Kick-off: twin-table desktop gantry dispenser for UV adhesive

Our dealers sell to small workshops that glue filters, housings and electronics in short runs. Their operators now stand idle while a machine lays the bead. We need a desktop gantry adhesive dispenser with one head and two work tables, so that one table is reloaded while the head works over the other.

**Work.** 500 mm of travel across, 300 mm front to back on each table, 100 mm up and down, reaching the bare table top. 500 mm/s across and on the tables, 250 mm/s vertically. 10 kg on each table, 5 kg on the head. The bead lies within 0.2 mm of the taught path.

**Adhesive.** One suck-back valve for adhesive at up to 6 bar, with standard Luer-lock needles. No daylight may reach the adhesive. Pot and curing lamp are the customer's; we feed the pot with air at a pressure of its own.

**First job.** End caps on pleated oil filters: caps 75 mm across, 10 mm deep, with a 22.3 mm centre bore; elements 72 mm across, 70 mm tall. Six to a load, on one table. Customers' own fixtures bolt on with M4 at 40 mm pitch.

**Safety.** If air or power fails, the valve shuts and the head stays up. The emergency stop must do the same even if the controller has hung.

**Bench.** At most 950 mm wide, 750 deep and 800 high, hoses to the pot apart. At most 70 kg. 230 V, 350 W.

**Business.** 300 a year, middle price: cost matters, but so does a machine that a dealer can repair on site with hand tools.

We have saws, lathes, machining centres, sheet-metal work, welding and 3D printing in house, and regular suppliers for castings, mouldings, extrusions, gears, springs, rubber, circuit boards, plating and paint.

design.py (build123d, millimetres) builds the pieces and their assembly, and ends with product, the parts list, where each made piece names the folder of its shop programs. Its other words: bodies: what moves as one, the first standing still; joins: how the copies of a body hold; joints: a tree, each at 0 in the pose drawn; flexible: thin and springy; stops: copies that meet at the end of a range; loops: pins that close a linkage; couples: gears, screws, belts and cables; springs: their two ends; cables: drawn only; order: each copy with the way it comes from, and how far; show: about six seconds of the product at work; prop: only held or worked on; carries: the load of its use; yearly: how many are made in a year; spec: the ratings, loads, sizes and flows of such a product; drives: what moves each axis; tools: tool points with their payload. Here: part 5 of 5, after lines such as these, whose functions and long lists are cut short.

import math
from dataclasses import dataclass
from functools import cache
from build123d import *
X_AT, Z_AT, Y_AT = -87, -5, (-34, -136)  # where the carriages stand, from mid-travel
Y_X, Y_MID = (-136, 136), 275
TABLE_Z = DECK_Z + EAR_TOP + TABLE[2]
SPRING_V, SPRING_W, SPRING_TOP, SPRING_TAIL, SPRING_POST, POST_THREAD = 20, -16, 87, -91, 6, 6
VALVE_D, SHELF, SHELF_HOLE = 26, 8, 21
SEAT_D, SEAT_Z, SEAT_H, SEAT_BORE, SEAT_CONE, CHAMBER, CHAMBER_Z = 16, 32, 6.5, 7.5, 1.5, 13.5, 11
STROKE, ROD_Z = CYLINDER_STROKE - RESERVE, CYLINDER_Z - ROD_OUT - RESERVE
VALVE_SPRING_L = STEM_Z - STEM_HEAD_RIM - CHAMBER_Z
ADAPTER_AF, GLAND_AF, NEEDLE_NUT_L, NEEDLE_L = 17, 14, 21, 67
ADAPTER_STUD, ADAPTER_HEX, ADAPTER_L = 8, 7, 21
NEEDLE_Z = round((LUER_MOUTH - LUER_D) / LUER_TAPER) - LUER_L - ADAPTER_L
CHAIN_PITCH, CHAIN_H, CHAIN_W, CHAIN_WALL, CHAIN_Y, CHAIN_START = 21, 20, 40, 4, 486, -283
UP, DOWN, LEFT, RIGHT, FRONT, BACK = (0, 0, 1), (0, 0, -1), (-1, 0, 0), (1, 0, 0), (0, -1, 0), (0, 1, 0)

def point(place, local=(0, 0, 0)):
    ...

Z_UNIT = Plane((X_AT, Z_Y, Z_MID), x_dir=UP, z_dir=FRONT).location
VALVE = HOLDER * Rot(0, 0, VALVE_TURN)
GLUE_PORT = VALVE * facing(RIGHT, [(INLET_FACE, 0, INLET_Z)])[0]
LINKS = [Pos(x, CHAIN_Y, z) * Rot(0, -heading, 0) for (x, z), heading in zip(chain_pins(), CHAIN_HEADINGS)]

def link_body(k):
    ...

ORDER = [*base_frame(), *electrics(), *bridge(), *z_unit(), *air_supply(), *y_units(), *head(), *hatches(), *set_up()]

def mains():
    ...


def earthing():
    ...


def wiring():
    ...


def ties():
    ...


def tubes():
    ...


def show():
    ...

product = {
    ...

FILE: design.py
    "tools": [{"on": "Head plate-1", "at": point(VALVE, (0, 0, NEEDLE_Z - NEEDLE_L)), "payload_kg": 5},
              *[{"on": f"Table-{k + 1}", "at": [Y_X[k], Y_MID + Y_AT[k], TABLE_Z], "payload_kg": 10} for k in range(2)]],
    "carries": [{"on": ["Head plate-1"], "newtons": 50}, *[{"on": [f"Table-{k + 1}"], "newtons": 100} for k in range(2)]],
    "stops": [{"joint": "valve", "at": 0, "between": ["Stem head-1", "Valve seat-1"]}],
    "springs": [{"copy": "Z spring-1", "from": ["z slide", point(Z_UNIT, (Z_AT + SPRING_TAIL + SPRING_POST / 2, SPRING_V, SPRING_W))],
                 "to": ["x carriage", point(Z_UNIT, (SPRING_TOP - SPRING_POST / 2, SPRING_V, SPRING_W))]},
                {"copy": "Valve spring-1", "from": ["z slide", point(VALVE, (0, 0, CHAMBER_Z))], "to": ["valve stem", point(VALVE, (0, 0, CHAMBER_Z + VALVE_SPRING_L))]}],
    "loops": [{"between": [link_body(len(LINKS) - 1), "x carriage"], "at": point(LINKS[-1], (CHAIN_PITCH, 0, 0)), "axis": list(FRONT)}],
    # Mains, 230 V 2 A: inlet with a T4 A fuse, two-pole rocker, supply, in sheathed and clipped cable (2 x 1 mm2) with boots over the tabs.
    #   Earth runs from the inlet to a screw of its own on the right side; from a second screw there to the front panel, the tray's stud and the supply;
    #   and from a third to the deck, the rear panel and the left side. The supply's 0 V is earthed.
    # Motor rail, 24 V 10 A from the 14.6 A supply, which limits its current: through the 30 A stop relay (2.5 mm2) to the four 4.2 A drivers and the card (1.5 mm2).
    #   Each driver feeds its 2.8 A motor by a lead of 4 x 0.5 mm2: Y1 and Y2 under the deck, X up the right column, Z up the left column and through the chain.
    #   The reset button pulls the relay in, and the motor rail then holds it through the stop's first contact; releasing the stop starts nothing.
    #   Z brake and solenoid valve (both through the chain) are fed from this rail through a 0.75 A fuse and the stop's second contact, whatever the controller does.
    #   At a stop the brake closes and the valve shuts at once. A capacitor holds the relay for 0.2 s, in which the motors brake X and Y (0.1 s, 24 mm); then all four are cut.
    # Control rail, 24 V 1 A from the supply through a T2 A fuse (0.5 mm2) to the motion card, which makes 5 V and 3.3 V.
    #   Card outputs: step and direction to each driver, the fan, the relay's coil, 5 V and RS232 to the pendant's socket.
    #   Card inputs: four home sensors (X down the left column, Z through the chain), four buttons, the stop, the level of the 24 V, the drivers' ready outputs.
    #   These four come back in the step leads and lie in series on the motor rail; if one opens, a transistor of their own cuts the brake's current.
    # The brake holds 209 N against the 69 N of slide and payload; the spring takes 4 to 27 N off the motor. There are no encoders.
    # Air, set to 6 bar: filter-regulator, venting shut-off valve, tee; from there through the chain to solenoid valve and cylinder,
    #   and through the panel's regulator, whose gauge shows the pressure on the adhesive, to the outlet for the pot. Shutting off vents both.
    # Adhesive, up to 6 bar: from the separate pot, up the back of the left column and through the chain to the valve, which its spring shuts when the air fails.
    "cables": [*mains(), *earthing(), *wiring(), *tubes(), *ties()],
    "order": ORDER,
    "show": show(),
    "spec": {"grams": 60000,
             "volts": 230, "watts": 350, "loads": [{"in": copy, "bar": 6} for copy in ("Valve body-1", "Valve cap-1")],
             "flows": [{"of": "adhesive", "bar": 6, "in": point(GLUE_PORT, (0, 0, 5)), "out": point(VALVE, (0, 0, -SHELF - ADAPTER_L - 4)), "open": {"valve": STROKE},
                        "shut": {"valve": 0}, "bore": 0.7}]},
}
